**Background**

Hotels and office buildings want small deliveries carried from the desk to the room without staff. A robot that waits while it is being loaded earns nothing. We need an indoor delivery robot in two parts: a self-driving base, and a four-door cabin that the base picks up, carries and sets down by itself.

**Goals**

- Four compartments for four recipients, on two levels, with floors 400 to 850 mm above the ground.
- Each takes an item 120 mm wide, 190 high and 330 deep; now and then one level must take an item 260 mm wide.
- Payload 10 kg a level, 20 kg in all.
- Laden: 0.7 m/s on the flat, ramps of 1 in 12 (5 degrees), square sills of 8 mm.
- Nine hours on a charge at 24 V, driving half of the time.
- Doors work by themselves and stay shut to anyone else.

**Constraints**

- At most 520 mm wide, 620 long and 1,200 high; at most 60 kg without goods.
- The existing parking stand holds only the cabin's front, in two cups 400 mm apart and 330 mm above the floor. Its arms come in from the sides and leave 275 mm free below.
- The existing dock feeds two contacts on the robot's back, 60 and 82 mm above the floor.
- An emergency stop (IEC 60947-5-5) within reach, with or without the cabin. The robot holds on the ramp when power fails, yet one person can push it away dead.
- Spilled drinks and daily wiping.
- 2,000 a year, at a factory cost below 2,800 euros.
- We assemble in our own hall and buy from regional suppliers of sheet metal, machining, castings, extrusions, plastics, rubber and foam, printed parts, finishing and circuit boards.

---

**Getting under the cabin**

The parking stand sets the layout. It carries the front of the cabin from above the base, so only the rear needs legs of its own. Four legs outside the base would need about 456 + 2 × 40 mm before any clearance, which breaks the 520 mm limit. Two legs behind the base cost only length, so the base backs in until they stand just behind it. Its shoulder is 250 mm high and passes under the stand's arms.

The middle of the base, a tower 354 mm wide, rises between the cups and takes the cabin. The stroke adds up like this: the lowered deck passes 7.5 mm under the cabin's locating pins and its pads need 25 mm to touch the cabin's floor, then 18 mm more to carry the rear rollers clear of the ground. That makes 43 mm.

The lift raises tower, cabin and goods, about 50 kg or 490 N. I first consider one central screw. A hand pushing the screen with 40 N then puts about 35 N m into guide bushes only 30 mm long, or 1,170 N of side load. Four screws 220 mm apart take the same moment with 160 N, so I use four Tr12x3 screws. Four motors would spoil the cost aim and could run out of step, so one worm gearmotor turns all four through a toothed belt. Its 1.6 N m at 3 mm lead and an efficiency of 0.28 gives 2π × 1.6 × 0.28 / 0.003 = 940 N. Below 0.5 efficiency the screws also lock themselves, so the lift needs no brake. At 7.5 mm/s the stroke takes under 6 seconds.

Two 12 mm pins under the cabin find funnels with 26 mm mouths from 11 mm off centre. A sprung bolt shoots over each pin's head, so the cabin cannot hop off on a sill.

**Traction, bare and laden**

Laden, the robot weighs about 73 kg. Starting up the ramp asks 62 N for the slope, 14 N for rolling and 37 N for 0.5 m/s²: 113 N, or 4.7 N m at each 165 mm wheel. Hub motors rated 7 N m do this and leave the room between the wheels to the battery. A geared motor inboard of each wheel would take that room.

Six wheels on a rigid plate would leave the drive wheels hanging at a sill. Sprung drive wheels fail differently. For 113 N at a friction of 0.42 the springs must press with 270 N, but the bare base weighs only about 294 N, which leaves next to nothing on four castors. So each drive wheel shares a rocker arm with a front castor. The pivot is 64 mm ahead of the axle and 120 mm behind the castor's swivel, so at rest the wheel takes 60 to 70 percent of what the pivot carries. I estimate 166 N on the drive wheels bare and 319 N laden, with no spring to set.

The arms are milled 6061 bar, because the axle slot, pivot bore and castor thread must lie true to each other. The axle's flats lie in a 14.08 mm slot under an 8 mm steel clamp.

**Four doors that hold themselves shut**

A motor straight on the hinge would have to resist anyone who pulls: 40 N at the free edge, 175 mm out, is 7 N m, far above a small gearmotor with a 3 N m clutch. Instead a 34 mm crank drives each door through a link. Shut, the crank lies on its stop 4 degrees past dead centre, and a pull only presses it there. That was meant to save four separate locks, but against force the doors need them. The crank turns 155 degrees for 100 degrees of door, in about 2.4 seconds.

A plate divides each level, and its front edge stands behind both shut doors. One recipient cannot draw it out to reach the neighbour's goods. With both doors open it slides out for a wide item.

**Sheet inside, mouldings outside**

At 2,000 a year the covers earn their moulds. Thermoformed shells need cheaper tools but have no screw bosses, and every opening is trimmed afterwards. I use ABS, mostly 3 mm thick. Each door skin also fits the diagonally opposite door turned over, so two moulds make all four skins. The inner door panels carry hinges and link and are glass-filled nylon with a diagonal lattice of ribs against twisting.

The frame plates are laser-cut, and most need no tool of their own. A 5 mm aluminium plate carries the base, with the battery slung below it. The cabin has a 5 mm floor, two steel side frames, an aluminium bulkhead that locates the hinge blocks, and a roof plate. Both levels use the same tray, liner, divider, seal and rear rail, which doubles those batches.

**Power, stops and cables**

The pack holds 24 V × 20 Ah = 480 Wh, which is 53 W over nine hours. Computer, screen, sensors and light take about 36 W. The brakes take 12 W while driving, or 6 W on average. That leaves at most 22 W for the wheels while they roll, less what relays and converters take.

Each hub motor has a spring-applied 3.5 N m brake; the laden ramp needs 2.6 N m. Half a turn of a knob on the rear hatch pulls both off by cable and latches there. Base and cabin each have a stop button on the back. A positive-opening switch in the deck, pressed by the cabin's floor, puts the cabin's button into the loop, so no software decides whether it counts.

The tower's cables hang in a slack loop over the stroke. A six-pole blind-mating connector crosses to the cabin. A gutter under the gap behind the tower protects the power board and drains through the base plate.

**Building it and getting back in**

Forks, posts and stays go on the base plate first, then arms and wheels, electrics and catch rollers, shell and lift. The tower goes on with the lift run down, so that all four guide rods stand on their collars before their nuts are tightened. The cabin is built up from its floor: side frames with trays, bulkhead, rim, doors, side shells, liners, roof and back. For service, the fuses and battery plug sit behind the rear hatch, and two screws from below free the front panel.

**Check against the brief**

- Compartments: met. The narrowest opening is 141 mm between the door seal and the divider's edge, the lowest height 216 mm at the back, the depth 377 mm; without the divider the width is 298 mm.
- Loading heights: met, 477 and 756 mm.
- Payload: the lift meets it, 490 N against 900 N rated; the cabin is to be load-tested.
- Size: met, about 457 × 559 × 1,085 mm.
- Mass: met on estimate. An early estimate was 48 kg and my sum of the pieces is nearer 53 kg.
- Speed: met, 0.86 m/s. Ramp: met on torque, 4.7 against 7 N m; the grip is to be tested, once the drive wheels' load on the slope is worked out: the start needs 270 N of the 319 N that they carry on the flat. If the load falls short, the start must be gentler.
- Sills: to be tested. I estimate 180 N for a 10 mm sill, against 242 N at the motors' peak. On the flat the drive wheels grip with only 0.42 × 319 = 134 N. At a sill the arms press them down harder, so the 8 mm sill has to be calculated with that load, from a standstill and with a run-up; failing that, the tyres or front castors must change. Backwards, even 5 mm asks more grip than I count on, so sills are taken forwards.
- Nine hours: to be tested; the margin is thin. Rolling laden takes 14 N × 0.7 m/s = 10 W of the 22 W. The losses and the pack's ageing have to be added up, and a larger pack fitted if they take more than the rest.
- Doors: automatic working is met. Staying shut is missed: I expect a door to bear only about 50 N, which stops a curious hand but not a thief. Before release each door needs a sprung bolt, which the model doesn't have: its seat near the free edge, what draws it back before the crank moves and its wires to the door board have to be worked out. The current limit against pinching also needs testing.
- Stand and dock: sizes met; feet 400 mm apart at 330 mm when parked, contacts at 60 and 82 mm. Backing in is to be tested, because only about 13 mm a side lies between the tower's rubber pads and the feet, and the cups' walls take part of that. Their thickness has to be asked of the buyer, as has the dock's reach: with the cabin on, the contacts lie 45 mm inside the robot's back.
- Stops: reach met with the cabin, whose button is 948 mm up; IEC 60947-5-5 isn't in the buttons' specification yet and must be added. The bare base's button is only 160 mm up and needs a stoop, so its reach is to be tested; unless the buyer agrees to the stoop, the button must move up onto the tower. Holding on the ramp: met. Pushing it dead: to be tested.
- Spills: to be tested; only the gap behind the tower has a gutter, and those at its front and sides need a drain or seal. Daily wiping: open, because the door seals are open-cell foam, which soaks up liquid; they need a closed skin.
- Cost: not costed; suppliers' prices and our assembly time have to be summed against the 2,800 euros. The single lift motor, shared door moulds, repeated level parts and laser-cut frame serve it.

The weak spot is stability with an empty cabin. I estimate that 43 N forwards at the screen lifts a castor, and so does braking at 146 N forwards or 108 N in reverse. I can't leave it at that, even for a base that fits under the stand. Two rollers ahead of the front castors, the same as on the cabin's legs, catch the base once it has dipped 4.5 degrees, 166 mm ahead of the arms' pivots. They hang 13 mm above the floor on posts under the base plate, because a sill takes 8 mm and the foot of a 5 degree ramp comes up 11 mm toward them. So they cost no grip; the push they withstand is to be tested.

Two 6 N m brakes would give 145 N, too much in reverse at any speed. Braking is therefore held to 85 N, midway between the 62 N that the laden ramp needs and the 108 N above: two brakes of 3.5 N m give that at the wheels' radius of 82.5 mm, and the wheel driver has yet to be set to brake with no more. This still holds the robot on the ramp but stops it later. Laden, on the way down at 0.86 m/s, only 23 N is left to slow 73 kg, which takes about 1.2 m. The floor camera sees only 0.9 m ahead, so the computer, which feels the slope by its IMU, must likewise be set to hold the robot to 0.5 m/s on the way down; it then stops in about 0.4 m. A power failure on the way down a ramp with an empty cabin is to be tested.

design.py (build123d, millimetres) builds the pieces and their assembly, and ends with product, the parts list, where each made piece names the folder of its shop programs. Its other words: bodies: what moves as one, the first standing still; joins: how the copies of a body hold; joints: a tree, each at 0 in the pose drawn; stops: copies that meet at the end of a range; loops: pins that close a linkage; couples: gears, screws, belts and cables; followers: pushed along until they touch; rolls: how it runs on the floor; cables: drawn only; order: each copy with the way it comes from, and how far; show: about six seconds of the product at work; along: threaded on before the wire is fixed; bends: pressed aside as the other moves; carries: the load of its use; yearly: how many are made in a year; spec: the ratings, loads, sizes and flows of such a product; drives: what moves each axis; tools: tool points with their payload; harnesses: wires and cables with their ends, holds and runs, cut to length. Part 1 of 5:

FILE: design.py
"""Indoor delivery robot: a self-driving base whose tower lifts and carries a four-door cabin.

z is up, the front is -y, the origin lies on the floor between the drive wheels. Shells and frame plates
share that origin; pieces that are used more than once have their own.
"""

import math
from functools import cache

from build123d import *


# ---------------------------------------------------------------- shop standards
WALL, DRAFT, SEAM, SPRUE_D = 3, 1, 0.4, 6  # mouldings
CLEAR = {3: 3.4, 4: 4.5, 5: 5.5, 6: 6.6, 8: 9, 10: 11}  # ISO 273, medium
COARSE_M3 = 3.6  # ISO 273, coarse
BOSS_D, PILOT_D, TAPPING_CLEAR = 7, 2.8, 4.2  # for 3.5 thread-forming screws
BUTTON_HOLE = 22.3  # IEC 60947-5-1

# ---------------------------------------------------------------- outside of the base
BASE_X, BASE_Y, BASE_R = 228, 256, 58  # half width, half length, corner
BASE_LOW, BASE_KNEE, BASE_TOP = 32, 196, 250
BASE_DRAFT, BASE_WALL = 0.7, 3.5
SHOULDER_X, SHOULDER_Y = 26, 42  # how far the shoulder draws in
PANEL_X, PANEL_LOW, PANEL_TOP, PANEL_R, PANEL_LAP = 220, 84, 190, 8, 5
PANEL_LAND = [(-224.5, PANEL_LOW), (-221.5, PANEL_TOP)]  # blunts the panel's side lips inside the rebate
STRIP_W, STRIP_H, STRIP_Z = 358, 12, 141
PINHOLE_D, PINHOLE_Z, PINHOLE_TURN = 3, 115, -42  # vents the front panel, on its right corner
RECESS_W, RECESS_Y, RECESS_Z, RECESS_TILT = 98, -243, 211, 55
WINDOW_W, WINDOW_H, WINDOW_UP, WINDOW_T = 46, 26, 19, 1
WINDOW_LENSES = ((3, 10), (-6, 5))  # above the window's middle, and across
POWER_Y, POWER_Z, POWER_D = -100, 134, 40
LEDGE_X, LEDGE_YS = 191, (145, 180)  # screws in the ledge
REAR_X, REAR_Z, SOCKET_HOLE = 70, 160, 16.2  # stop button and charging socket
RELEASE, RELEASE_Z, RELEASE_HOLE_X, KNOB_D, KNOB_TURN = (48, 30, 16), 130, 19, 28, 180  # hand release of the brakes
HATCH, HATCH_Z, HATCH_OPENING, HATCH_SCREW, INSERT_D = (220, 86), 147, (184, 70), (101, 30), 4

# ---------------------------------------------------------------- outside of the tower
TOWER_X, TOWER_Y, TOWER_R, TOWER_GAP = 177, 201, 20, 3
STEP_LOW, STEP_TOP = 236, 292
NECK_X, NECK_FRONT, NECK_BACK = 163, -75, 188  # closes the lidar slot behind
BAR_FRONT, BAR_R = -237, 45
BAR_LOW, BAR_CHIN, BAR_CREASE, BAR_TOP = 328, 344, 377, 407
CAMERA_Z, CAMERA_D = 388, 16
SONAR_X, SONAR_PITCH, SONAR_Z, SONAR_D = 77, 27, 361, 16
PAD_Y, PAD_Z = -140, 353  # a rubber pad on each flank fends off the cabin's feet
CHIN_SLOT = ((-38.5, 38.5), (-226, -194))  # the floor camera looks out under the chin
LIDAR_Y, LIDAR_W, LIDAR_R = -156, 60, 20

# ---------------------------------------------------------------- outside of the cabin
CABIN_X, CABIN_FRONT, CABIN_BACK = 198, -175, 285
CABIN_R, CABIN_BACK_R, CABIN_BOW, BACK_BOW = 20, 34, 18, 4
RIM_X, RIM_FRONT, RIM_BACK = 226, -240, 303
RIM_R, RIM_BACK_R, RIM_BOW = 36, 15, 3
RIM_LOW, RIM_EDGE, FLARE_TOP = 411, 421, 505
RIM_SEAM_X, RIM_SEAM_Y, RIM_SEAM_Z, RIM_TAB = 208, -129, 478, 100
SKIRT_LOW, LEG_LOW = 350, 60
BACK_SEAM_X, CAP_SEAM = 182, 977  # cap, sides and back part here
CHEEK_X, CHEEK_FRONT, CHEEK_BACK, CHEEK_TOP = 205, -25, 245, 892  # raised field of each side
CROWN = ((CABIN_FRONT, 1020), (0, 1047), (CABIN_BACK, 994))  # (y, z) along the top
SCREEN_W, SCREEN_H, SCREEN_Y, SCREEN_Z, SCREEN_TILT, BEZEL = 265, 171, -63, 1057, 19, 2.5
PORT, PORT_D = (133.3, 8, 1060), 8  # plugged way to the screen's reset key
DOOR_X, DOOR_FRONT, DOOR_H, DOOR_R, DOOR_GAP, DOOR_WALL = 187, -178, 277.5, 32, 1.5, 2.5
DOOR_LOW = 453
LEVEL = DOOR_H + DOOR_GAP
LEVELS = (DOOR_LOW, DOOR_LOW + LEVEL)
HINGE_X, HINGE_Y = 176, -157
FOOT_X, FOOT_Y, FOOT_D, FOOT_LOW = 200, -207, 14, 348
DOOR_EDGE, WEDGE_TAIL = 8, 22
CAP_RINGS = ((0, 0), (0.004, 0.24), (0.017, 0.47), (0.055, 0.67), (0.13, 0.81), (0.23, 0.9), (0.35, 0.955),
             (0.5, 0.985), (0.66, 0.997), (0.83, 1), (1, 1))  # shares drawn in and risen
DOOR_LIP, JAMB_GAP = 9, 2

# ---------------------------------------------------------------- threads
PITCH = {3: 0.5, 4: 0.7, 5: 0.8, 6: 1, 8: 1.25, 10: 1.5}
RUN_OUT = 3  # pitches that a tap drill goes past the thread
SIDES, SIDE_NAMES = (1, -1), ("right", "left")
UP, DOWN, RIGHT, LEFT, BACK, FRONT = (0, 0, 1), (0, 0, -1), (1, 0, 0), (-1, 0, 0), (0, 1, 0), (0, -1, 0)


def around(dx, dy, x=0, y=0):
    """The four corners dx and dy from a centre."""
    return [(x + i * dx, y + j * dy) for j in (-1, 1) for i in SIDES]


def both(points):
    """Points on the right, then their mirror images on the left."""
    return [(s * x, *rest) for s in SIDES for x, *rest in points]


def polar(length, angle):
    return Vector(length, 0).rotate(Axis.Z, angle)


# ---------------------------------------------------------------- running gear
MAIN_X, MAIN_Y, MAIN_R, MAIN_LOW, MAIN_T = 222, 250, 52, 100, 5
MAIN_TOP = MAIN_LOW + MAIN_T
WHEEL_D, WHEEL_W, WHEEL_X, AXLE_D, AXLE_FLATS = 165, 50, 184, 16, 14  # 6.5 inch hub motor
AXLE_Z = WHEEL_D / 2
AXLE_SLOT = AXLE_FLATS + 0.08  # takes the hub motor's axle by its flats
# Each arm is a rocker: a front castor under its nose, a drive wheel on its tail. All six wheels keep the floor without a spring,
# and the drive wheels' load grows with what is carried: 166 N bare, 319 N laden. Sills are taken forward: laden, a square one of 10 asks 180 N at a friction of 0.42.
ARM_X, ARM_W, ARM_R = 132.5, 35, 2
PIVOT_Y, PIVOT_Z, PIVOT_D, PIVOT_SEAT = -64, 85, 10, 12
SWING = (-4.5, 8)  # the castor, or the drive wheel, on a sill of 15
ARM_NOSE, ARM_NECK, ARM_BOSS, ARM_TAIL = -135, (-63, -45), 10, 122  # along the arm, from the pivot
ARM_LOW, TAIL_TOP, BEAM_TOP, NOSE_LOW, NOSE_TOP = -20, -11, 5, MAIN_LOW - PIVOT_Z, 30  # above the pivot
FORK_T, FORK_GAP, FORK_LOW, FORK_YS, FORK_HOLES, FORK_POST_Y = 3, 37.7, -12, (-32, 28), both([(8, 20)]), -23
CLAMP_L, CLAMP_T, CLAMP_HOLES = 50, 8, around(9, 16)
NOSE_BUFFERS, NOSE_BUFFER_H, BUMP_BUFFERS, BUMP_BUFFER_H, BUFFER_STUD = both([(ARM_X, -150)]), 34, both([(ARM_X, 45)]), 10, 15
# The wells clear wheel, axle clamp and nose with either buffer squeezed by 3.
WELL = [(110, -32), (155, -32), (155, -88), (213, -88), (213, 89), (155, 89), (155, 31), (110, 31)]
NOSE_WELL = [(109, -211), (156, -211), (156, -103), (109, -103)]
CASTERS, CASTER_D, CASTER_TRAIL, CASTER_STEM = both([(ARM_X, -184)]) + both([(156, 186)]), 75, 22, (10, 20)
# A push at the screen of an empty cabin tips the base over the arms' pivots; two rollers catch it. The foot of a 5 degree ramp comes up 11 toward them.
CATCH_ROLLERS, CATCH_GAP = both([(50, -230)]), 13  # above the floor

# ---------------------------------------------------------------- base electrics
BATTERY, BATTERY_Y, BATTERY_LOW, BOX_T, BATTERY_PAD_T = (140, 180, 62), 68, 36, 2, 3  # behind the axle, it balances lift motor and sensors
BOX_YS = (18, BATTERY_Y + 84)
BOX_HOLES = both([(86, BOX_YS[0] + 12), (86, BOX_YS[1] - 24)])
DRIVER, DRIVER_Y, DRIVER_HOLES = (150, 97, 31), -160, around(70, 35)  # hangs under the main plate
BOARD_T, STANDOFF_H, STANDOFF_D = 1.6, 10, 4.2
POWER_BOARD, POWER_BOARD_Y, POWER_BOARD_HOLES = (150, 140), 165, [*around(70, 65), (-68, 26), (10, 40), (25, -22), (-13, -50)]
GROMMETS, GROMMET_HOLE = [(0, -50), *both([(98, 206)])], 30
CARRIER_L, CARRIER_LEG, CARRIER_T, CARRIER_Y, CARRIER_HOLES = 100, 50, 5, 253, both([(35, 222)])
CONTACT, CONTACT_ZS, CONTACT_HOLE_X = (84, 12, 5), (60, 82), 34
CONTACT_SCREWS = both([(CONTACT_HOLE_X, z) for z in CONTACT_ZS])
TERMINALS, TERMINAL_D, TERMINAL_L = [(0, z) for z in CONTACT_ZS], 8, 6  # a brass sleeve leads from each contact through the carrier to its ring
LIGHT_BOARD, LIGHT_Y, LIGHT_Z, LIGHT_HOLES = (350, 30), -243, 146, [(-130, 9), (0, 9), (130, 9)]
PANEL_STAY_X, PANEL_STAY_Y, PANEL_STAY_ZS, PANEL_STAY_FOOT = 150, -238, (122, 172), 13
STAY_X, STAY_T, STAY_LIP, STAY_W = 204, 2, 22, 56  # carries the shell
DEPTH_SENSOR, DEPTH_SINK, DEPTH_HOLE_X, DEPTH_FOOT_HOLES = (44, 24, 8), 12, 15, both([(13, -220)])
BRACKET_T = 1.5
GUTTER_X, GUTTER_Y, GUTTER_W, GUTTER_Z, GUTTER_LIP, GUTTER_FOOT = 200, 204, 24, 180, 10, 22  # under the gap behind the tower, 2 below the lowered step cover
LIMIT_X, LIMIT_T, LIMIT_ZS, LIMIT_FOOT_X = 103, 3, (143, 122), 86  # the sensors see a guide rod's end; the encoder counts on from there
LIMIT_ENDS = (-14, 16.2)  # set 0.8 from the rod

# ---------------------------------------------------------------- lift and tower frame
STROKE, OVERRUN, LEAD = 43, 1, 3  # hard stops lie OVERRUN past each end; Tr12x3, ISO 2904
POST_D, POST_THREAD = 16, 15
TOWER_LOW, TOWER_T = 246, 4
BASE_POSTS, LIFT_LOW, LIFT_T = both([(ARM_X, PIVOT_Y + FORK_POST_Y)]) + both([(ARM_X, 132)]), 156, 5  # the front posts stand on the pivot forks
LIFT_TOP = LIFT_LOW + LIFT_T
LEAD_SCREWS, SCREW_D, JOURNAL_D, SCREW_LOW, SCREW_TOP = around(102.5, 110), 12, 8, LIFT_LOW - 30, 243.5
BEARING_D, BEARING_W, HOUSING_D, HOUSING_H, SPACER_H = 22, 11, 40, 15, 8
HOUSING_HOLES = [(15.5 * math.cos(math.radians(a)), 15.5 * math.sin(math.radians(a))) for a in (90, 210, 330)]
PULLEY_D, PULLEY_HUB, PULLEY_H, BELT_W, BELT_T = 37.4, 7, 18.5, 9, 1.3  # HTD 3M, 40 teeth
PULLEY_LOW = LIFT_LOW + SPACER_H
LIFT_MOTOR_Y, LIFT_MOTOR_HOLES = -170, around(20, 23, 0, 4)  # all four clear the pulley and the belt
PULLEYS = [*LEAD_SCREWS, (0, LIFT_MOTOR_Y)]
GUIDES, GUIDE_D, GUIDE_BUSH_D, GUIDE_BUSH_L, GUIDE_HOLE_X, GUIDE_FLANGE = both([(92, -168)]) + both([(126, 168)]), 12, 21, 30, 16, 6
# Each rod's stud floats in its hole. Its nut is tightened from above with the rod standing in its bush, and a hex key in the stud holds it.
GUIDE_L, STUD_D, STUD_L, STUD_KEY, STUD_KEY_DEPTH = TOWER_LOW - LIFT_LOW + OVERRUN, 8, 18, 4, 5
COLLAR_D, COLLAR_H, STOPPED_GUIDES = 24, TOWER_LOW - STROKE - OVERRUN - LIFT_TOP - GUIDE_BUSH_L, GUIDES[::3]
NUT_D, NUT_HOLE_X = 20, 16.5
TOWER_TOP, DECK_LOW = TOWER_LOW + TOWER_T, BAR_TOP - TOWER_T
DECK_POSTS, COVER_POSTS = both([(138, -48), (138, 135)]), both([(138, -15), (85, 165)])
NECK_WINDOW = ((-110, 110), (-55, 145))
LIDAR_H, LIDAR_HOLES = 74, around(18, 18)
COMPUTER, COMPUTER_Y, COMPUTER_HOLES = (130, 100, 34), 10, around(71, 35)
SENSOR_Y, SENSOR_T, SENSOR_FOOT_Z, SENSOR_HOLE_X, SENSOR_BOSSES = -211, 8, 350, 14, both([(52, -195)])
FLOOR_CAMERA, FLOOR_TAB_Y, FLOOR_TILT = (72, 14, 10), -198, 45  # sees the floor from 0.1 to 0.9 m ahead
COUPLER_Y, COUPLER, COUPLER_HOLE_X = 120, (36, 14), 25
# The cabin's floor presses the deck switch by its whole travel; it changes over at half of that, after the deck contacts have met.
SWITCH_AT, SWITCH, SWITCH_HOLE_X, PLUNGER_D, PLUNGER_TRAVEL = (-60, COUPLER_Y), (32, 16, 30), 11, 8, 4
# The cabin's pins find the deck's funnels from 11 away; lowered, the deck passes 7.5 under them. A sprung bolt shoots in over each pin's head.
DECK_PADS, DECK_PINS, DECK_PIN_D = around(155, 151, 0, 27), both([(112, 27)]), 12
FUNNEL_MOUTH, FUNNEL_BORE, FUNNEL_SPIGOT, FUNNEL_D, FUNNEL_T, FUNNEL_HOLES = 26, 12.6, 31, 52, 6, [(0, 21), (0, -21)]
FUNNEL_LEAD = 1.5  # leads the pin's head back into the bore as the cabin is set down
BOLT, BOLT_TIP, BOLT_THROW, LOCK_XS, LOCK_H, LOCK_HOLES = (42, 12, 3), -3.3, 5, (-72, -28), 18, [(-48, 16), (-48, -16)]

# ---------------------------------------------------------------- cabin frame
FLOOR_T, SHEET = 5, 2
FLOOR_TOP, ROOF_TOP = RIM_LOW + FLOOR_T, 1007
ROOF_LOW = ROOF_TOP - SHEET
FRAME_X, FRAME_FRONT, FRAME_BACK, FLANGE_X, FLANGE_HOLE_X = 183, -126, 236, 162, 170
FLOOR_HOLES = [(FLANGE_HOLE_X, y) for y in (-85, 55, 195)]
ROOF_HOOKS, HOOK_L, ROOF_BACK, TAIL_HOLE = ((65, 95), (-95, -65)), 16, 160, (FLANGE_HOLE_X, 953)
# A side hangs by the necks of eight collar screws, each driven tight onto its boss. Only the rear slots locate it and only the lowest two bear it.
SIDE_BOSS_ZS, KEYHOLE_SLOTS, KEYHOLE, KEYHOLE_D, KEYHOLE_SPARE = (436, 540, 715, 940), {-75: 6.6, 195: 5.4}, 10, 11.5, 1  # the slots' width at each y
SIDE_BOSSES = [(y, z) for y in KEYHOLE_SLOTS for z in SIDE_BOSS_ZS]
SCREW_COLLAR, SCREW_NECK = (13, 1), (5, 2.2)
SIDE_BOSS_X = FRAME_X + SCREW_COLLAR[1]
RIM_BOSSES, CAP_BOSSES, WEDGE_TABS = both([(55, -196), (145, -190)]), both([(150, -85), (150, 145)]), both([(144, -112), (144, 10)])
LEG, LEG_X, LEG_Y, LEG_END, LEG_PORT, LEG_THREAD = (40, 36), 200, 278, 62, 11, 16
FAIRING_U, FAIRING_ZS = 7, (85, 300)  # screws from behind hold each side to its leg
ROLLER_D, ROLLER_Z = 40, 38
PARKED = ROLLER_Z - ROLLER_D / 2  # the tower sinks this far before the legs stand
CATCH_SEAT = CATCH_GAP + LEG_END - PARKED  # the catch rollers' stems seat here
LINER_X, LINER_H, LINER_R, LINER_UP, LINER_FRONT, LINER_BACK, LINER_DRAFT = 157, 232, 24, 21, -154.5, 226, 0.7
LINER_ZS = [z + LINER_UP + LINER_H / 2 for z in LEVELS]
GROOVE, DIVIDER_T, SEAL_T = 4, 3, 3.5
STILE_W, STILE_Y, DIVIDER_PLAY = 24, HINGE_Y + 0.5, 0.2  # each shut door laps the divider's stile by 8
RAIL_H, RAIL_END_Z, WELL_X, LINER_BOSS_X = 104, 28, 140, 110
CABIN_BOARD, CABIN_BOARD_HOLES = (130, 80), around(60, 35)
SPEAKER_X, SPEAKER, SPEAKER_EAR = 48, (64, 40, 22), 38
CABIN_STOP_Z, STOP_WELLS = 948, both([(70, 36)])  # these wells back the stop button

# ---------------------------------------------------------------- door hinges and drives
DOOR_SWING, HINGE_PIN_D = 100, 6
BLOCK_H, BLOCK_PITCH, BLOCK_THREAD = 24, 12, 9.5
BLOCK_ZS = [z + up for z in LEVELS for up in (38, DOOR_H - 37.5)]
BLOCK_FIT = 4.1  # close holes in the bulkhead locate the blocks
BULKHEAD_HOLES = [(FLANGE_HOLE_X, z + up) for z in LEVELS for up in (62, DOOR_H - 62)]
EAR_T, EAR_UP, EAR_R = 4.4, 51, 7
RIB_T, RIB_H, RIB_XS, RIB_ZS = 2, 11, (-168, -14), (9, DOOR_H - 9)
RIB_DRAFT, RIB_CORNER, RIB_FILLET = 0.6, 1, 0.8
RIB_BAYS = 4  # across the door, and as many from hinge to hinge
RIB_UPRIGHTS = (-38, -26)  # over the link's lug
RIB_AIM = -9  # the diagonals aim past the frame, so that they make no lump at a hinge lug
RIB_LOW, RIB_FALL = 8, 5  # under the skin's bow the ribs fall to this far before the hinge axis, by this angle
DOOR_FLANGE_X, DOOR_FLANGE_T, DOOR_FLANGE_H, DOOR_FLANGE_TOP = -14.5, 3, 8, 232  # swings between the hinge blocks and the seal
DOOR_BOSSES = [(x, z) for x in (-156, -48) for z in (50, DOOR_H - 50)]
# Shut, the crank lies on its stop 4 degrees past dead centre: a pull at the door only presses it there. That holds to about 50 N; against force the door still lacks a bolt.
CRANK_R, CRANK_SHUT, CRANK_UP, CRANK_T, CRANK_W = 34, 87, 6, 4, 22
LINK_T, LINK_KNEE, LINK_PIN_D, LINK_UP = 3, 16, 5, CRANK_UP + CRANK_T + 0.2
DOOR_MOTOR_X, DOOR_MOTOR_Y, DOOR_MOTOR_HOLES = 140, -53, around(9, 16.5, 0, 7.5)
DOOR_SHAFT_D, DOOR_SHAFT_FLAT = 8, 3  # two flats
CRANK_PLAY = 0.14  # of its punched hole on the motor's shaft; a screw clamps it to the shoulder
HINGE, CRANK_AXIS = Vector(HINGE_X, HINGE_Y), Vector(DOOR_MOTOR_X, DOOR_MOTOR_Y)
THROW = polar(40, 149)  # from the hinge to the door's link pin
CRANK_PIN = CRANK_AXIS + polar(CRANK_R, CRANK_SHUT)
LINK, OPEN_REACH = HINGE + THROW - CRANK_PIN, HINGE + THROW.rotate(Axis.Z, DOOR_SWING) - CRANK_AXIS
CRANK_OPEN = math.degrees(math.atan2(OPEN_REACH.Y, OPEN_REACH.X)
                          - math.acos((OPEN_REACH.length ** 2 + CRANK_R ** 2 - LINK.length ** 2) / (2 * OPEN_REACH.length * CRANK_R))) % 360
CRANK_SWING, STOP_D, STOP_H = round(CRANK_OPEN - CRANK_SHUT, 1), 7.1, 8
CRANK_STOPS = both([tuple(CRANK_AXIS + polar(CRANK_R, angle) + polar((CRANK_W + STOP_D) / 2, angle + side))[:2] for angle, side in ((CRANK_SHUT, -90), (CRANK_OPEN, 90))])
DOOR_SENSOR, DOOR_SENSOR_TURN, DOOR_SENSOR_HOLE_X = (28, 10, 8), 60, 6  # sees the crank's end once it is past centre
DOOR_SENSOR_AT = CRANK_PIN + polar((CRANK_W + DOOR_SENSOR[0]) / 2 + 1, DOOR_SENSOR_TURN)
DOOR_SENSOR_SCREWS = both([tuple(DOOR_SENSOR_AT + polar(s * DOOR_SENSOR_HOLE_X, DOOR_SENSOR_TURN))[:2] for s in SIDES])
TRAY_BACK, TRAY_HOLES = 60, [(-100, 16), (35, 16)]

# ---------------------------------------------------------------- sizes of bought parts that others meet
COUNTERSINK, CLINCH_D, SHAFT_FLAT, COUPLER_BACK, MOUNT_H, WASHER_T = 1.86, {3: 4.2, 4: 5.4}, 3.5, 12, 5, 1.6
POWER_DEPTH, STOP_DEPTH, SOCKET_DEPTH = 24, 22, 18
REAR_SENSOR, REAR_EYE, HUB_CORE, HUB_BRAKE = (44, 24, 10), 16, (-15, 3), (90, 12)
BOWDEN_D, BOWDEN_X, BOWDEN_Y = 5, 154.5, 20  # the brake's release cable leaves between arm and wheel
GLASS, GLASS_T, DISPLAY = (SCREEN_W - 2 * BEZEL - 0.4, SCREEN_H - 2 * BEZEL - 1.4), 1.5, (234, 144, 14)
PLUGS = {"Mini-Fit 2x6": (26.4, 9.6, 9), "Micro-Fit 2x2": (6.9, 6.9, 6), "Micro-Fit 2x3": (9.9, 6.9, 6), "Micro-Fit 2x4": (12.9, 6.9, 6), "XT30": (10.2, 5.2, 6),
         "JST PH 2": (5.8, 4.5, 4.5), "JST PH 4": (9.8, 4.5, 4.5), "JST PH 5": (11.8, 4.5, 4.5), "SMA": (4, 4, 2),
         "RJ45": (13.5, 13, 2.5), "USB-A": (16, 8, 2.5)}  # across and deep
DRIVER_SOCKETS = {name: (plug, (x, DRIVER[1] / 2, z), BACK) for name, plug, x, z in (
    ("right", "Mini-Fit 2x6", -46, 17), ("left", "Mini-Fit 2x6", 46, 17), ("supply", "XT30", -9, 22), ("bus", "JST PH 5", 12, 22))}
COMPUTER_SOCKETS = {"lidar": ("RJ45", (-COMPUTER[0] / 2, 5, 19), LEFT), "lidar supply": ("JST PH 2", (-COMPUTER[0] / 2, -16, 19), LEFT),
                    **{name: (plug, (x, y, COMPUTER[2]), UP) for name, plug, x, y in (
                        ("supply", "Micro-Fit 2x2", 45, 25), ("camera", "USB-A", 0, 25), ("floor", "USB-A", 0, 8), ("right", "JST PH 4", 23, 25), ("left", "JST PH 4", -23, 25))}}
AERIALS, AERIAL = {"Wi-Fi": 25, "4G": 65, "lift radio": 105}, (18, 36, 1)  # their places along the sensor bar's floor
COMPUTER_SOCKETS |= {name: ("SMA", (-52, 6 + 17 * k, COMPUTER[2]), UP) for k, name in enumerate(AERIALS)}
AERIAL_X = -132
COUPLER_SOCKET, SCREEN_SOCKET = ("Micro-Fit 2x3", (0, 0, -COUPLER_BACK), DOWN), ("Micro-Fit 2x4", (0, 35, -GLASS_T - DISPLAY[2]), DOWN)
SWITCH_SOCKET = ("Micro-Fit 2x2", (0, 0, -SWITCH[2]), DOWN)
LOCK_SOCKET, REAR_SOCKET = ("JST PH 4", (LOCK_XS[0] + 10, 0, -LOCK_H), DOWN), ("JST PH 4", (6, 0, REAR_SENSOR[2]), UP)

# ================================================================ features that many pieces share
CUT, KEEP = Mode.SUBTRACT, Mode.INTERSECT
STANDING = (Align.CENTER, Align.CENTER, Align.MIN)
FAR = 1200


def facing(point, way):
    """A place at point whose z axis runs along way."""
    return Plane(point, x_dir=BACK if abs(Vector(way).X) > 0.9 else RIGHT, z_dir=way).location


def front_plane(y):
    """Sketch plane with x and z as drawn; it faces the front."""
    return Plane.XZ.offset(-y)


def level(points, z):
    return [(x, y, z) for x, y in points]


def upright(points, y):
    return [(x, y, z) for x, z in points]


def sideways(points, x):
    return [(x, y, z) for y, z in points]


def block(xs, ys, zs, mode=Mode.ADD):
    with Locations((min(xs), min(ys), min(zs))):
        Box(*(abs(b - a) for a, b in (xs, ys, zs)), align=Align.MIN, mode=mode)


def pegs(d, points, way, length, mode=Mode.ADD):
    with Locations(*[facing(p, way) for p in points]):
        Cylinder(d / 2, length, align=STANDING, mode=mode)


def holes(d, points, way, depth):
    pegs(d, points, way, depth, CUT)


def cones(d, points, way, length, angle, mode=Mode.ADD):
    """Pegs that start at diameter d and widen by angle a side."""
    with Locations(*[facing(p, way) for p in points]):
        Cone(d / 2, d / 2 + length * math.tan(math.radians(angle)), length, rotation=(0, 0, 45), align=STANDING, mode=mode)


def tapped(d, points, way, depth):
    """Blind threads, with the tap drill running on below them."""
    holes(d, points, way, depth)
    core, drilled = d - PITCH[d], depth + RUN_OUT * PITCH[d]
    holes(core, points, way, drilled)
    with Locations(*[facing(Vector(p) + Vector(way) * drilled, way) for p in points]):
        Cone(core / 2, 0, 0.3 * core, align=STANDING, mode=CUT)


def outline(plane, us, vs, r=0):
    """A rectangle from us[0] to us[1] and vs[0] to vs[1] on plane, with corners r."""
    with BuildSketch(plane) as sketch:
        with Locations((sum(us) / 2, sum(vs) / 2)):
            size = abs(us[1] - us[0]), abs(vs[1] - vs[0])
            RectangleRounded(*size, r) if r else Rectangle(*size)
    return sketch.sketch


def polygon(plane, corners):
    """Corners are (u, v) or (u, v, radius)."""
    turn = sum(a[0] * b[1] - a[1] * b[0] for a, b in zip(corners, [*corners[1:], corners[0]]))
    with BuildSketch(plane) as sketch:
        Polygon(*[c[:2] for c in (corners if turn > 0 else corners[::-1])], align=None)
        for u, v, r in (c for c in corners if len(c) == 3):
            fillet(sketch.vertices().sort_by_distance((u, v, 0))[0], r)
    return sketch.sketch


def turned(profile):
    """Revolves (diameter, z) corners about z."""
    revolve(polygon(Plane.XZ, [(d / 2, *rest) for d, *rest in profile]), Axis.Z)


def folded(plane, path, t, span):
    """Sheet t thick to the left of path, bent at an inner radius of t, over span along the plane's normal."""
    points = [Vector(*p) for p in path]
    ways = [(b - a).normalized() for a, b in zip(points, points[1:])]
    near, far = [], []
    for p, a, b in zip(points, [ways[0], *ways], [*ways, ways[-1]]):
        q, turn = p + Vector(UP).cross(a + b) * (t / (1 + a.dot(b))), a.cross(b).Z
        near.append((p.X, p.Y, 2 * t if turn > 0 else t) if abs(turn) > 1e-6 else (p.X, p.Y))
        far.append((q.X, q.Y, t if turn > 0 else 2 * t) if abs(turn) > 1e-6 else (q.X, q.Y))
    extrude(polygon(plane.offset(span[0]), near + far[::-1]), span[1] - span[0], dir=plane.z_dir)


def bosses(points, way, skin):
    """Screw bosses that start at points and run along way into the wall of skin(inset), cored to near the wall."""
    with BuildPart() as part:
        for point in points:
            hits = [(p - Vector(point)).dot(Vector(way)) for p, _ in skin(WALL).find_intersection_points(Axis(point, way))]
            height = min(h for h in hits if h > 0)
            cones(BOSS_D, [point], way, height + 2 * WALL, 0.6)
            cones(PILOT_D, [point], way, min(height - 0.3, 10 * PILOT_D), -0.6, CUT)
        add(skin(WALL / 3), mode=KEEP)
    return part.part


# ================================================================ skins: the outer bodies, or the same inset by a wall
def ring(half, front, back, radii, bows, height):
    """A plan outline with bowed front and back and round corners; height is z, or gives z for each y."""
    ends = []
    for way, tip, r, bow in zip((-1, 1), (front, back), radii, bows):
        x, y = half - r, tip - way * (bow + r)
        reach = (x * x + bow * bow) / (2 * bow)
        lean, mid = math.degrees(math.asin(x / reach)), 90 * way
        arcs = (((way * x, y), r, mid - 90, mid - lean), ((0, tip - way * (reach + r)), reach + r, mid - lean, mid + lean),
                ((-way * x, y), r, mid + lean, mid + 90))
        ends.append([[Vector(*c) + Vector(size, 0).rotate(Axis.Z, a + (b - a) * k / 6) for k in range(7)] for c, size, a, b in arcs])
    flanks = [[a[2][-1] + (b[0][0] - a[2][-1]) * (k / 6) for k in range(7)] for a, b in (ends, ends[::-1])]
    runs = [*ends[0], flanks[0], *ends[1], flanks[1]]
    if callable(height):
        return Wire([Edge.make_spline([Vector(p.X, p.Y, height(p.Y)) for p in run], parameters=list(range(7))) for run in runs])
    runs = [[Vector(p.X, p.Y, height) for p in run] for run in runs]
    return Wire([Edge.make_line(run[0], run[6]) if k % 4 == 3 else Edge.make_three_point_arc(*run[::3]) for k, run in enumerate(runs)])


def base_lean(z):
    return (z - BASE_LOW) * math.tan(math.radians(BASE_DRAFT))


RECESS = Plane((0, RECESS_Y, RECESS_Z)).rotated((RECESS_TILT, 0, 0))
SCREEN = Plane((0, SCREEN_Y, SCREEN_Z)).rotated((SCREEN_TILT, 0, 0))


@cache
def base_skin(inset=0):
    def plan(z, drawn=0):
        x, y = (half - inset - base_lean(z) - (by - inset) * drawn for half, by in ((BASE_X, SHOULDER_X), (BASE_Y, SHOULDER_Y)))
        return outline(Plane.XY.offset(z), (-x, x), (-y, y), BASE_R - inset - base_lean(z) - (SHOULDER_X - inset) * drawn)

    turns = [math.radians(a) for a in range(0, 85, 12)]
    slope, half = 1 / math.tan(math.radians(RECESS_TILT)), RECESS_W / 2 + inset
    with BuildPart() as skin:
        loft([plan(BASE_LOW - inset), plan(BASE_KNEE)])
        loft([plan(BASE_KNEE + (BASE_TOP - BASE_KNEE - inset) * math.sin(a) / math.sin(turns[-1]), 1 - math.cos(a)) for a in turns])
        loft([outline(Plane.XY.offset(RECESS_Z + up), (-half - up / 20, half + up / 20),
                      (-BASE_Y - 20, RECESS_Y + up * slope + inset * math.hypot(1, slope)), 5 + inset) for up in (-inset, 42)], mode=CUT)
    return skin.part


@cache
def step_skin(inset=0):
    with BuildPart() as skin:
        x, y = TOWER_X - inset, TOWER_Y - inset
        extrude(outline(Plane.XY.offset(STEP_LOW - inset), (-x, x), (-y, y), TOWER_R - inset), STEP_TOP - STEP_LOW, taper=DRAFT)
        fillet(skin.edges().group_by(Axis.Z)[-1], 4.5 - inset)
        neck = outline(Plane.XY.offset(STEP_TOP - inset), (inset - NECK_X, NECK_X - inset), (NECK_FRONT + inset, NECK_BACK - inset), 14 - inset)
        extrude(neck, BAR_LOW - STEP_TOP, taper=DRAFT)
    return skin.part


@cache
def bar_skin(inset=0):
    def plan(z, side, nose):
        x = TOWER_X - inset - side
        front, back = (BAR_FRONT + inset + nose, BAR_R - inset - side), (TOWER_Y - inset - side, TOWER_R + 4 - inset - side)
        return polygon(Plane.XY.offset(z), [(-x, *front), (x, *front), (x, *back), (-x, *back)])

    turns = [math.radians(a) for a in range(0, 81, 16)]
    chin = [(BAR_CHIN - (BAR_CHIN - BAR_LOW - inset) * math.sin(a) / math.sin(turns[-1]), math.sin(a), 1 - math.cos(a)) for a in turns]
    with BuildPart() as skin:
        loft([plan(BAR_TOP + inset, 0, 0), plan(BAR_CREASE, 0.6, 0.6), plan(BAR_CHIN, 2, 7)], ruled=True)
        loft([plan(z, 2 + 0.7 * s + (12 - inset) * c, 7 + 3 * s + (18 - inset) * c) for z, s, c in chin])
    return skin.part


@cache
def cabin_skin(inset=0, draft=0):
    """From the legs' ends up to the cap: upright walls that flare out to the rim, and the skirt below it."""
    def plan(t, z):
        side, nose = t ** 2.3, t ** 5
        mix = lambda a, b, share: a + (b - a) * share
        return ring(mix(CABIN_X, RIM_X, side) - inset, mix(CABIN_FRONT, RIM_FRONT, nose) + inset, mix(CABIN_BACK, RIM_BACK, nose) - inset,
                    (mix(CABIN_R, RIM_R, side) - inset, mix(CABIN_BACK_R, RIM_BACK_R, nose) - inset), (mix(CABIN_BOW, RIM_BOW, side), BACK_BOW), z)

    top, edge = FLARE_TOP - 0.75 * inset, RIM_EDGE - 0.75 * inset
    with BuildPart() as skin:
        add(Solid.make_loft([plan(t, top + (edge - top) * t) for t in (0, 0.15, 0.3, 0.45, 0.58, 0.7, 0.8, 0.88, 0.95, 1)]))
        extrude(Face(plan(0, top)), CAP_SEAM - SEAM + inset - top, dir=UP)
        extrude(Face(plan(1, edge)), edge - LEG_LOW + 10 + inset, dir=DOWN, taper=-draft)
    return skin.part


@cache
def side_skin(inset=0):
    """The cabin's skin with the raised field of the right side."""
    def field(x, ramp):
        slip = inset / 4
        return outline(Plane.YZ.offset(x - inset), (CHEEK_FRONT + 30 * ramp + slip, CHEEK_BACK - 12 * ramp - slip),
                       (SKIRT_LOW, CHEEK_TOP - 22 * ramp - slip), 36 - 14 * ramp)

    with BuildPart() as skin:
        add(cabin_skin(inset))
        loft([field(CABIN_X - 0.5, 0), field(CHEEK_X, 1)])
    return skin.part


def crown(y):
    """Height of the cap's top line: the parabola through CROWN."""
    return sum(z * math.prod((y - b) / (a - b) for b, _ in CROWN if b != a) for a, z in CROWN)


@cache
def cap_skin(inset=0):
    """Rings that draw in and climb on a full superellipse; the last lies flat under the screen."""
    rings, foot = [], CAP_SEAM - inset / 3
    for drawn, risen in CAP_RINGS:
        swell = 90 * drawn * (1 - drawn)
        height = lambda y: foot + (crown(y if drawn < 1 else -45) - inset - foot) * risen
        rings.append(ring(CABIN_X - inset - 140 * drawn - 1.5 * risen, CABIN_FRONT + inset + 108 * drawn ** 2 + risen,
                          CABIN_BACK - inset - 305 * drawn ** 1.5 - risen,
                          [r + swell - (r - 15) * drawn - inset for r in (CABIN_R, CABIN_BACK_R + 45 * risen)],
                          [b - (b - 1) * drawn for b in (CABIN_BOW + 9 * risen * (2 - risen), BACK_BOW + 10 * risen)], height))
    return Solid.make_loft(rings)


@cache
def wedge_skin(inset=0):
    """The screen's housing: the screen's outline carried down to the roof plate."""
    x, y, lean = SCREEN_W / 2 - inset, SCREEN_H / 2 - inset, 2
    run = y * math.cos(math.radians(SCREEN_TILT))
    with BuildPart() as skin:
        loft([outline(Plane.XY.offset(ROOF_TOP - inset), (-x - lean, x + lean), (SCREEN_Y - run - lean, SCREEN_Y + run + WEDGE_TAIL), 5 - inset),
              outline(SCREEN.offset(-inset), (-x, x), (-y, y), 4 - inset)])
    return skin.part


@cache
def door_skin(inset=0):
    """An upper right door about its hinge axis, z from its lower edge: bowed, and rounded along its outer edges."""
    barrel, inner, top = DOOR_X - HINGE_X, DOOR_GAP / 2 - HINGE_X, DOOR_H - inset
    bow = HINGE_Y - barrel - DOOR_FRONT
    radius = (HINGE_X ** 2 + bow ** 2) / (2 * bow) + barrel
    with BuildPart() as skin:
        corners = [(inner + inset, inset), (barrel - inset, inset), (barrel - inset, top, DOOR_R - inset), (inner + inset, top)]
        extrude(polygon(front_plane(DOOR_LIP + inset), corners), 40, taper=0.6)
        pegs(2 * (radius - inset), [(-HINGE_X, DOOR_FRONT - HINGE_Y + radius, -1)], UP, DOOR_H + 2, KEEP)
        front = skin.faces().sort_by(Axis.Y)[0]
        fillet([e for e in front.edges() if e.center().Z > 10 and e.center().X > inner + 10], DOOR_EDGE - inset)
    return skin.part


def door_field(y, grow):
    """The outline of all four doors, larger by grow."""
    x = DOOR_X + grow
    return outline(front_plane(y), (-x, x), (DOOR_LOW - grow, LEVELS[1] + DOOR_H + grow), DOOR_R + grow)


# ================================================================ base: covers
def panel_seat(gap):
    """The stepped opening of the front panel, larger than the panel by gap."""
    field = lambda less: outline(front_plane(60 - BASE_Y), (less - PANEL_X, PANEL_X - less), (PANEL_LOW + less, PANEL_TOP - less), PANEL_R - less)
    with BuildPart() as seat:
        extrude(field(-gap), 80)
        add(base_skin(WALL / 2), mode=CUT)
        extrude(field(PANEL_LAP - gap), 80)
    return seat.part


def contact_notch():
    half = CARRIER_L / 2 + 2
    with BuildPart() as notch:
        extrude(polygon(front_plane(BASE_Y + 5), [(-half - 3, 0), (half + 3, 0), (half, MAIN_LOW + 1, 2), (-half, MAIN_LOW + 1, 2)]), 15)
    return notch.part


@cache
def base_shell_blank():
    """The base's shell with all that lies along the mould's pull."""
    x, y = TOWER_X + TOWER_GAP, TOWER_Y + TOWER_GAP
    ledge = [p for y_ in LEDGE_YS for p in around(LEDGE_X, y_)]
    with BuildPart() as shell:
        add(base_skin())
        add(base_skin(BASE_WALL), mode=CUT)
        extrude(outline(Plane.XY.offset(BASE_TOP), (-x, x), (-y, y), TOWER_R + TOWER_GAP), 2 * WALL, both=True, mode=CUT)
        holes(CLEAR[3], level(ledge, BASE_TOP), DOWN, BASE_WALL)
        cones(3, level(ledge, BASE_TOP - COUNTERSINK), UP, 2, 45, CUT)
        add(contact_notch(), mode=CUT)  # for the charging contacts
    return shell.part


def base_shell_openings():
    """What the side cores form, by the way that each draws out."""
    middle = RECESS.offset(-WALL / 2).from_local_coords((0, WINDOW_UP))
    with BuildPart() as front:
        add(panel_seat(SEAM))
        extrude(outline(front_plane(middle.Y + 16), (4 - WINDOW_W / 2, WINDOW_W / 2 - 4), (middle.Z - 8.5, middle.Z + 8.5), 2), 60)
    with BuildPart() as right:
        pegs(BUTTON_HOLE, [(BASE_X - 15, POWER_Y, POWER_Z)], RIGHT, 20)
    with BuildPart() as back:
        x, z = (size / 2 for size in HATCH_OPENING)
        extrude(outline(front_plane(BASE_Y + 5), (-x, x), (HATCH_Z - z, HATCH_Z + z), 8), 20, taper=DRAFT)
        pegs(INSERT_D, upright(around(*HATCH_SCREW, 0, HATCH_Z), BASE_Y - 15), BACK, 20)
    return {"-Y": front.part, "+X": right.part, "+Y": back.part}


def make_base_shell():
    with BuildPart() as shell:
        add(base_shell_blank())
        add(list(base_shell_openings().values()), mode=CUT)
    return shell.part


PANEL_BOSSES = both([(PANEL_STAY_X, PANEL_STAY_Y, z) for z in PANEL_STAY_ZS])
PANEL_SCREWS = both([(PANEL_STAY_X, PANEL_STAY_Y + PANEL_STAY_FOOT)])
PINHOLE = facing(Vector(BASE_X - BASE_R, BASE_R - BASE_Y, PINHOLE_Z) + polar(BASE_R - base_lean(PINHOLE_Z), PINHOLE_TURN), polar(1, PINHOLE_TURN))


@cache
def front_panel_blank():
    with BuildPart() as panel:
        add(base_skin())
        add(base_skin(WALL), mode=CUT)
        add(panel_seat(0), mode=KEEP)
        extrude(polygon(Plane.YZ, [*PANEL_LAND, (0, PANEL_TOP), (0, PANEL_LOW)]), BASE_X, both=True, mode=CUT)
        add(bosses([(x, LIGHT_Y, LIGHT_Z + z) for x, z in LIGHT_HOLES] + PANEL_BOSSES, FRONT, base_skin))
        with BuildSketch(front_plane(LIGHT_Y)):
            with Locations((0, STRIP_Z)):
                SlotOverall(STRIP_W, STRIP_H)
        extrude(amount=20, mode=CUT)
    return panel.part


def make_front_panel():
    with BuildPart() as panel:
        add(front_panel_blank())
        with Locations(PINHOLE):
            Cylinder(PINHOLE_D / 2, 3 * WALL, mode=CUT)
    return panel.part


def make_panel_stay():
    """About the heel of its foot. With one screw under each stay taken out, the front panel draws off and opens the way to the lift's drive."""
    with BuildPart() as stay:
        folded(Plane.YZ, [(0, PANEL_STAY_ZS[1] + 8 - MAIN_TOP), (0, 0), (PANEL_STAY_FOOT + 9, 0)], STAY_T, (-12, 12))
        holes(TAPPING_CLEAR, [(0, 0, z - MAIN_TOP) for z in PANEL_STAY_ZS], BACK, STAY_T)
        holes(CLINCH_D[4], [(0, PANEL_STAY_FOOT, 0)], UP, STAY_T)
    return stay.part


def make_service_hatch():
    """The blade fuses and the battery's plug stand right behind it. z outward, y downward."""
    with BuildPart() as hatch:
        with BuildSketch():
            RectangleRounded(*HATCH, 10)
        extrude(amount=SHEET)
        holes(CLEAR[3], level(around(*HATCH_SCREW), 0), UP, SHEET)
        for x, d in ((REAR_X, BUTTON_HOLE), (-REAR_X, SOCKET_HOLE), (0, REAR_EYE + 0.5), *both([(DEPTH_HOLE_X, CLEAR[3])])):
            holes(d, [(x, HATCH_Z - REAR_Z, 0)], UP, SHEET)
        for x, d in ((0, KNOB_D + 1), *both([(RELEASE_HOLE_X, CLEAR[3])])):
            holes(d, [(x, HATCH_Z - RELEASE_Z, 0)], UP, SHEET)
    return hatch.part


def make_light_diffuser():
    with BuildPart() as strip:
        with BuildSketch():
            SlotOverall(STRIP_W - 0.8, STRIP_H - 0.3)
        extrude(amount=WALL)
    return strip.part


def make_sensor_window():
    with BuildPart() as window:
        with BuildSketch():
            RectangleRounded(WINDOW_W, WINDOW_H, 1)
        extrude(amount=WINDOW_T)
        for up, d in WINDOW_LENSES:
            holes(d + 0.6, [(0, up, 0)], UP, WINDOW_T)
    return window.part


# ================================================================ base: chassis and suspension
STAY_Y = sum(LEDGE_YS) / 2
STAY_HOLES = [p for y in LEDGE_YS for p in around(LEDGE_X, y)]
FORK_SCREWS = both([(ARM_X + x, PIVOT_Y + y) for x, y in FORK_HOLES])
GUTTER_SCREWS = both([(GUTTER_X - 13, GUTTER_Y)])
LIMIT_Y = GUIDES[2][1]
LIMIT_SCREWS = [(LIMIT_FOOT_X, LIMIT_Y + y) for y in (-7, 7)]


def shifted(points, x=0, y=0):
    return [(u + x, v + y) for u, v in points]


def make_main_plate():
    under = Plane.XY.offset(MAIN_LOW)
    with BuildPart() as plate:
        extrude(outline(under, (-MAIN_X, MAIN_X), (-MAIN_Y, MAIN_Y), MAIN_R), MAIN_T)
        for s in SIDES:
            for well in (WELL, NOSE_WELL):
                extrude(polygon(under, [(s * x, y, 4) for x, y in well]), MAIN_T, mode=CUT)
        with BuildSketch(under):  # the gutter drains through these
            with Locations(*both([(GUTTER_X + 3, GUTTER_Y)])):
                SlotOverall(GUTTER_W + 2, 8, rotation=90)
        extrude(amount=MAIN_T, mode=CUT)
        for d, points in ((CLEAR[10], CASTERS[2:]), (CLEAR[6], BASE_POSTS + BUMP_BUFFERS + CATCH_ROLLERS), (CLEAR[4], STAY_HOLES + PANEL_SCREWS + DEPTH_FOOT_HOLES + GUTTER_SCREWS),
                          (4, FORK_SCREWS), (GROMMET_HOLE, GROMMETS), (STANDOFF_D, shifted(POWER_BOARD_HOLES, y=POWER_BOARD_Y)),
                          (4, BOX_HOLES + shifted(DRIVER_HOLES, y=DRIVER_Y) + CARRIER_HOLES + LIMIT_SCREWS)):
            holes(d, level(points, MAIN_LOW), UP, MAIN_T)
    return plate.part


def make_pivot_fork():
    """About the pivot."""
    x, top = FORK_GAP / 2, MAIN_LOW - FORK_T - PIVOT_Z
    with BuildPart() as fork:
        folded(Plane.XZ, [(-x, FORK_LOW), (-x, top), (x, top), (x, FORK_LOW)], FORK_T, (-FORK_YS[1], -FORK_YS[0]))
        holes(PIVOT_D, [(-FORK_GAP, 0, 0)], RIGHT, 2 * FORK_GAP)
        holes(CLEAR[6], [(0, FORK_POST_Y, top)], UP, FORK_T)
        holes(CLEAR[4], level(FORK_HOLES, top), UP, FORK_T)
    return fork.part


def make_swing_arm():
    """About the pivot. The castor's stem screws into the raised nose, and the slot keys the motor's axle by its flats."""
    axle, back = -PIVOT_Y, CLAMP_L / 2 - PIVOT_Y
    side = [(ARM_NOSE, NOSE_LOW), (ARM_NOSE, NOSE_TOP), (ARM_NECK[1], NOSE_TOP), (ARM_NECK[1], BEAM_TOP, ARM_R),
            (-ARM_BOSS, BEAM_TOP, ARM_R), (-ARM_BOSS, ARM_BOSS), (ARM_BOSS, ARM_BOSS), (ARM_BOSS, BEAM_TOP, ARM_R), (back, BEAM_TOP), (back, TAIL_TOP, ARM_R),
            (ARM_TAIL, TAIL_TOP), (ARM_TAIL, ARM_LOW), (ARM_NECK[0], ARM_LOW), (ARM_NECK[0], NOSE_LOW, ARM_R)]
    with BuildPart() as arm:
        extrude(polygon(Plane.YZ, side), ARM_W / 2, both=True)
        block((-ARM_W, ARM_W), (axle - AXLE_SLOT / 2, axle + AXLE_SLOT / 2), (AXLE_Z - AXLE_D / 2 - PIVOT_Z, BEAM_TOP), CUT)
        tapped(6, level(shifted(CLAMP_HOLES, y=axle), BEAM_TOP), DOWN, POST_THREAD)
        holes(CASTER_STEM[0], [(0, CASTERS[0][1] - PIVOT_Y, NOSE_LOW)], UP, NOSE_TOP - NOSE_LOW)
        holes(PIVOT_SEAT, [(-ARM_W / 2, 0, 0)], RIGHT, ARM_W)
        chamfer([e for e in arm.edges().filter_by(GeomType.CIRCLE) if abs(e.radius - PIVOT_SEAT / 2) < 0.01], 0.5)
    return arm.part


def make_axle_clamp():
    with BuildPart() as clamp:
        with BuildSketch():
            RectangleRounded(ARM_W, CLAMP_L, 3)
        extrude(amount=CLAMP_T)
        holes(CLEAR[6], level(CLAMP_HOLES, 0), UP, CLAMP_T)
    return clamp.part


def clevis_pin(d, head, grip, groove, end):
    """Profile of a headed pin, from under its head toward +z, with a DIN 6799 groove (diameter, width) after grip."""
    tip = grip + groove[1] + end
    return [(0, -head[1]), (head[0] - 0.6, -head[1]), (head[0], 0.3 - head[1]), (head[0], 0), (d, 0), (d, grip), (groove[0], grip),
            (groove[0], grip + groove[1]), (d, grip + groove[1]), (d, tip - 0.5), (d - 1, tip), (0, tip)]


PIVOT_GRIP, LINK_GRIP = FORK_GAP + 2 * FORK_T + 0.6, LINK_UP + LINK_T - CRANK_UP + 0.2
PIVOT_PIN = clevis_pin(PIVOT_D - 0.05, (14, 2.5), PIVOT_GRIP, (8, 1.05), 2)
LINK_PIN = clevis_pin(LINK_PIN_D - 0.06, (8, 1.5), LINK_GRIP, (4, 0.75), 1.5)


def make_turned(profile):
    with BuildPart() as piece:
        turned(profile)
    return piece.part


def make_pivot_pin():
    return make_turned(PIVOT_PIN)


def make_tube(outer, bore, length):
    return make_turned([(bore, 0), (outer, 0), (outer, length), (bore, length)])

def make_battery_box():
    x, y, low, under = BATTERY[0] / 2 + 0.3 + BOX_T, BATTERY[1] / 2 + 0.3 + BOX_T, BATTERY_LOW - BOX_T, MAIN_LOW - BOX_T
    with BuildPart() as box:
        folded(Plane.XZ, [(-x - 23, under), (-x, under), (-x, low), (x, low), (x, under), (x + 23, under)], BOX_T, (-BOX_YS[1], -BOX_YS[0]))
        folded(Plane.YZ, [(BATTERY_Y - y, low + 20), (BATTERY_Y - y, low), (BATTERY_Y + y, low), (BATTERY_Y + y, low + 20)], BOX_T, (-45, 45))
        holes(CLEAR[4], level(BOX_HOLES, under), UP, BOX_T)
    return box.part


def make_battery_pad():
    with BuildPart() as pad:
        with BuildSketch():
            RectangleRounded(BATTERY[0] - 40, BATTERY[1] - 40, 6)
        extrude(amount=BATTERY_PAD_T)
    return pad.part


def post(d, length):
    """Profile of a round post with an M6 thread in each end."""
    deep, core = POST_THREAD + RUN_OUT * PITCH[6], 6 - PITCH[6]
    end = [(0, deep + 0.3 * core), (core, deep), (core, POST_THREAD), (6, POST_THREAD), (6, 0), (d - 1, 0), (d, 0.5)]
    return end + [(size, length - z) for size, z in end[::-1]]


BASE_POST, DECK_POST = post(POST_D, LIFT_LOW - MAIN_TOP), post(POST_D, DECK_LOW - TOWER_TOP)
COVER_POST, CATCH_POST = post(POST_D, BAR_LOW - WALL - TOWER_TOP), post(POST_D, MAIN_LOW - CATCH_SEAT)


def make_base_post():
    return make_turned(BASE_POST)


def make_catch_post():
    return make_turned(CATCH_POST)


def make_shell_stay():
    """About the line of its screws, z from the main plate's top."""
    web, top = STAY_X - LEDGE_X, BASE_TOP - BASE_WALL - MAIN_TOP
    screws = [(0, y - STAY_Y) for y in LEDGE_YS]
    with BuildPart() as stay:
        folded(Plane.XZ, [(web - STAY_LIP, 0), (web, 0), (web, top), (web - STAY_LIP, top)], STAY_T, (-STAY_W / 2, STAY_W / 2))
        holes(CLINCH_D[4], level(screws, 0), UP, STAY_T)
        holes(CLINCH_D[3], level(screws, top), DOWN, STAY_T)
    return stay.part


def make_gutter():
    """Bridges the power board. What runs down behind the tower leaves by the trough's open ends and down the legs."""
    x, front, back = GUTTER_X, GUTTER_Y - GUTTER_W / 2, GUTTER_Y + GUTTER_W / 2
    with BuildPart() as gutter:
        arch = [(x - GUTTER_FOOT, MAIN_TOP), (x, MAIN_TOP), (x, GUTTER_Z + BRACKET_T)]
        folded(Plane.XZ, arch + [(-u, z) for u, z in arch[::-1]], BRACKET_T, (2 * BRACKET_T - back, -2 * BRACKET_T - front))
        folded(Plane.YZ, [(front, GUTTER_Z + GUTTER_LIP), (front, GUTTER_Z), (back, GUTTER_Z), (back, GUTTER_Z + GUTTER_LIP)], BRACKET_T, (15 - x, x - 15))
        holes(CLINCH_D[4], level(GUTTER_SCREWS, MAIN_TOP), UP, BRACKET_T)
    return gutter.part


def make_contact_carrier():
    with BuildPart() as angle:
        block((-CARRIER_L / 2, CARRIER_L / 2), (CARRIER_Y - CARRIER_LEG, CARRIER_Y), (MAIN_LOW - CARRIER_T, MAIN_LOW))
        block((-CARRIER_L / 2, CARRIER_L / 2), (CARRIER_Y - CARRIER_T, CARRIER_Y), (MAIN_LOW - CARRIER_LEG, MAIN_LOW))
        holes(CLEAR[4], level(CARRIER_HOLES, MAIN_LOW), DOWN, CARRIER_T)
        holes(CLEAR[4], upright(CONTACT_SCREWS, CARRIER_Y), FRONT, CARRIER_T)
        holes(TERMINAL_D + 0.5, upright(TERMINALS, CARRIER_Y), FRONT, CARRIER_T)
    return angle.part


def make_charging_contact():
    with BuildPart() as contact:
        with BuildSketch():
            RectangleRounded(*CONTACT[:2], 3)
        extrude(amount=CONTACT[2])
        holes(4, [(0, 0, 0), *both([(CONTACT_HOLE_X, 0, 0)])], UP, CONTACT[2])
    return contact.part


DEPTH_SEAT = Plane(RECESS.from_local_coords((0, WINDOW_UP, -DEPTH_SINK)), RECESS.x_dir, RECESS.z_dir)


def make_depth_bracket():
    top, knee = (DEPTH_SEAT.from_local_coords((0, v)) for v in (DEPTH_SENSOR[1] / 2, -22))
    with BuildPart() as bracket:
        path = [(top.Y, top.Z), (knee.Y, knee.Z), (knee.Y, MAIN_TOP), (knee.Y + 24, MAIN_TOP)]
        folded(Plane.YZ, path, BRACKET_T, (-DEPTH_SENSOR[0] / 2, DEPTH_SENSOR[0] / 2))
        holes(CLINCH_D[4], level(DEPTH_FOOT_HOLES, MAIN_TOP), UP, BRACKET_T)
        holes(CLEAR[3], [DEPTH_SEAT.from_local_coords((s * DEPTH_HOLE_X, 0)) for s in SIDES], -DEPTH_SEAT.z_dir, BRACKET_T)
    return bracket.part


def make_limit_bracket():
    with BuildPart() as bracket:
        folded(front_plane(LIMIT_Y), [(LIMIT_FOOT_X - 8, MAIN_TOP), (LIMIT_X, MAIN_TOP), (LIMIT_X, LIMIT_ZS[0] + 10)], LIMIT_T, (-14, 14))
        holes(CLEAR[4], level(LIMIT_SCREWS, MAIN_TOP), UP, LIMIT_T)
        holes(8, [(LIMIT_X, LIMIT_Y, z) for z in LIMIT_ZS], LEFT, LIMIT_T)  # M8 x 1
    return bracket.part


# ================================================================ lift
HOUSING_SCREWS = [p for centre in LEAD_SCREWS for p in shifted(HOUSING_HOLES, *centre)]
GUIDE_SCREWS = [(x + s * GUIDE_HOLE_X, y) for x, y in GUIDES for s in SIDES]
NUT_SCREWS = [(x + s * NUT_HOLE_X, y) for x, y in LEAD_SCREWS for s in SIDES]


def make_lift_plate():
    under = Plane.XY.offset(LIFT_LOW)
    with BuildPart() as plate:
        extrude(outline(under, (-151, 151), (-202, 190), 12), LIFT_T)
        extrude(outline(under, (-72, 72), (-20, 150), 15), LIFT_T, mode=CUT)
        for d, points in ((CLEAR[6], BASE_POSTS + NOSE_BUFFERS), (BEARING_D - 3, PULLEYS), (CLEAR[4], HOUSING_SCREWS), (GUIDE_D + 1, GUIDES), (4, GUIDE_SCREWS)):
            holes(d, level(points, LIFT_LOW), UP, LIFT_T)
        with BuildSketch(under):  # the motor slides to tension the belt
            with Locations(*shifted(LIFT_MOTOR_HOLES, y=LIFT_MOTOR_Y)):
                SlotOverall(13, 5, rotation=90)
        extrude(amount=LIFT_T, mode=CUT)
    return plate.part


HOUSING = [(BEARING_D - 3, -HOUSING_H), (HOUSING_D - 1, -HOUSING_H), (HOUSING_D, 0.5 - HOUSING_H), (HOUSING_D, -0.5), (HOUSING_D - 1, 0),
           (BEARING_D + 1, 0), (BEARING_D, -0.5), (BEARING_D, -BEARING_W), (BEARING_D - 3, -BEARING_W)]


def make_bearing_housing():
    with BuildPart() as housing:
        turned(HOUSING)
        holes(4, level(HOUSING_HOLES, 0), DOWN, HOUSING_H)
    return housing.part


ROD_D, ROD_TOP = GUIDE_D - 0.05, GUIDE_L + STUD_L
ROD_FOOT = post(ROD_D, GUIDE_L)[:7]
ROD_STUD = [(ROD_D, GUIDE_L), (STUD_D - 1.8, GUIDE_L), (STUD_D - 1.8, GUIDE_L + 3), (STUD_D, GUIDE_L + 3), (STUD_D, ROD_TOP - 0.8), (STUD_D - 1.6, ROD_TOP),
            (STUD_KEY, ROD_TOP), (STUD_KEY, ROD_TOP - STUD_KEY_DEPTH - 1.5), (0, ROD_TOP - STUD_KEY_DEPTH - 1.5 - 0.3 * STUD_KEY)]


def make_guide_rod():
    with BuildPart() as rod:
        turned(ROD_FOOT + ROD_STUD)
        with BuildSketch(Plane.XY.offset(ROD_TOP)):
            RegularPolygon(STUD_KEY / 2, 6, major_radius=False)
        extrude(amount=-STUD_KEY_DEPTH, mode=CUT)
    return rod.part
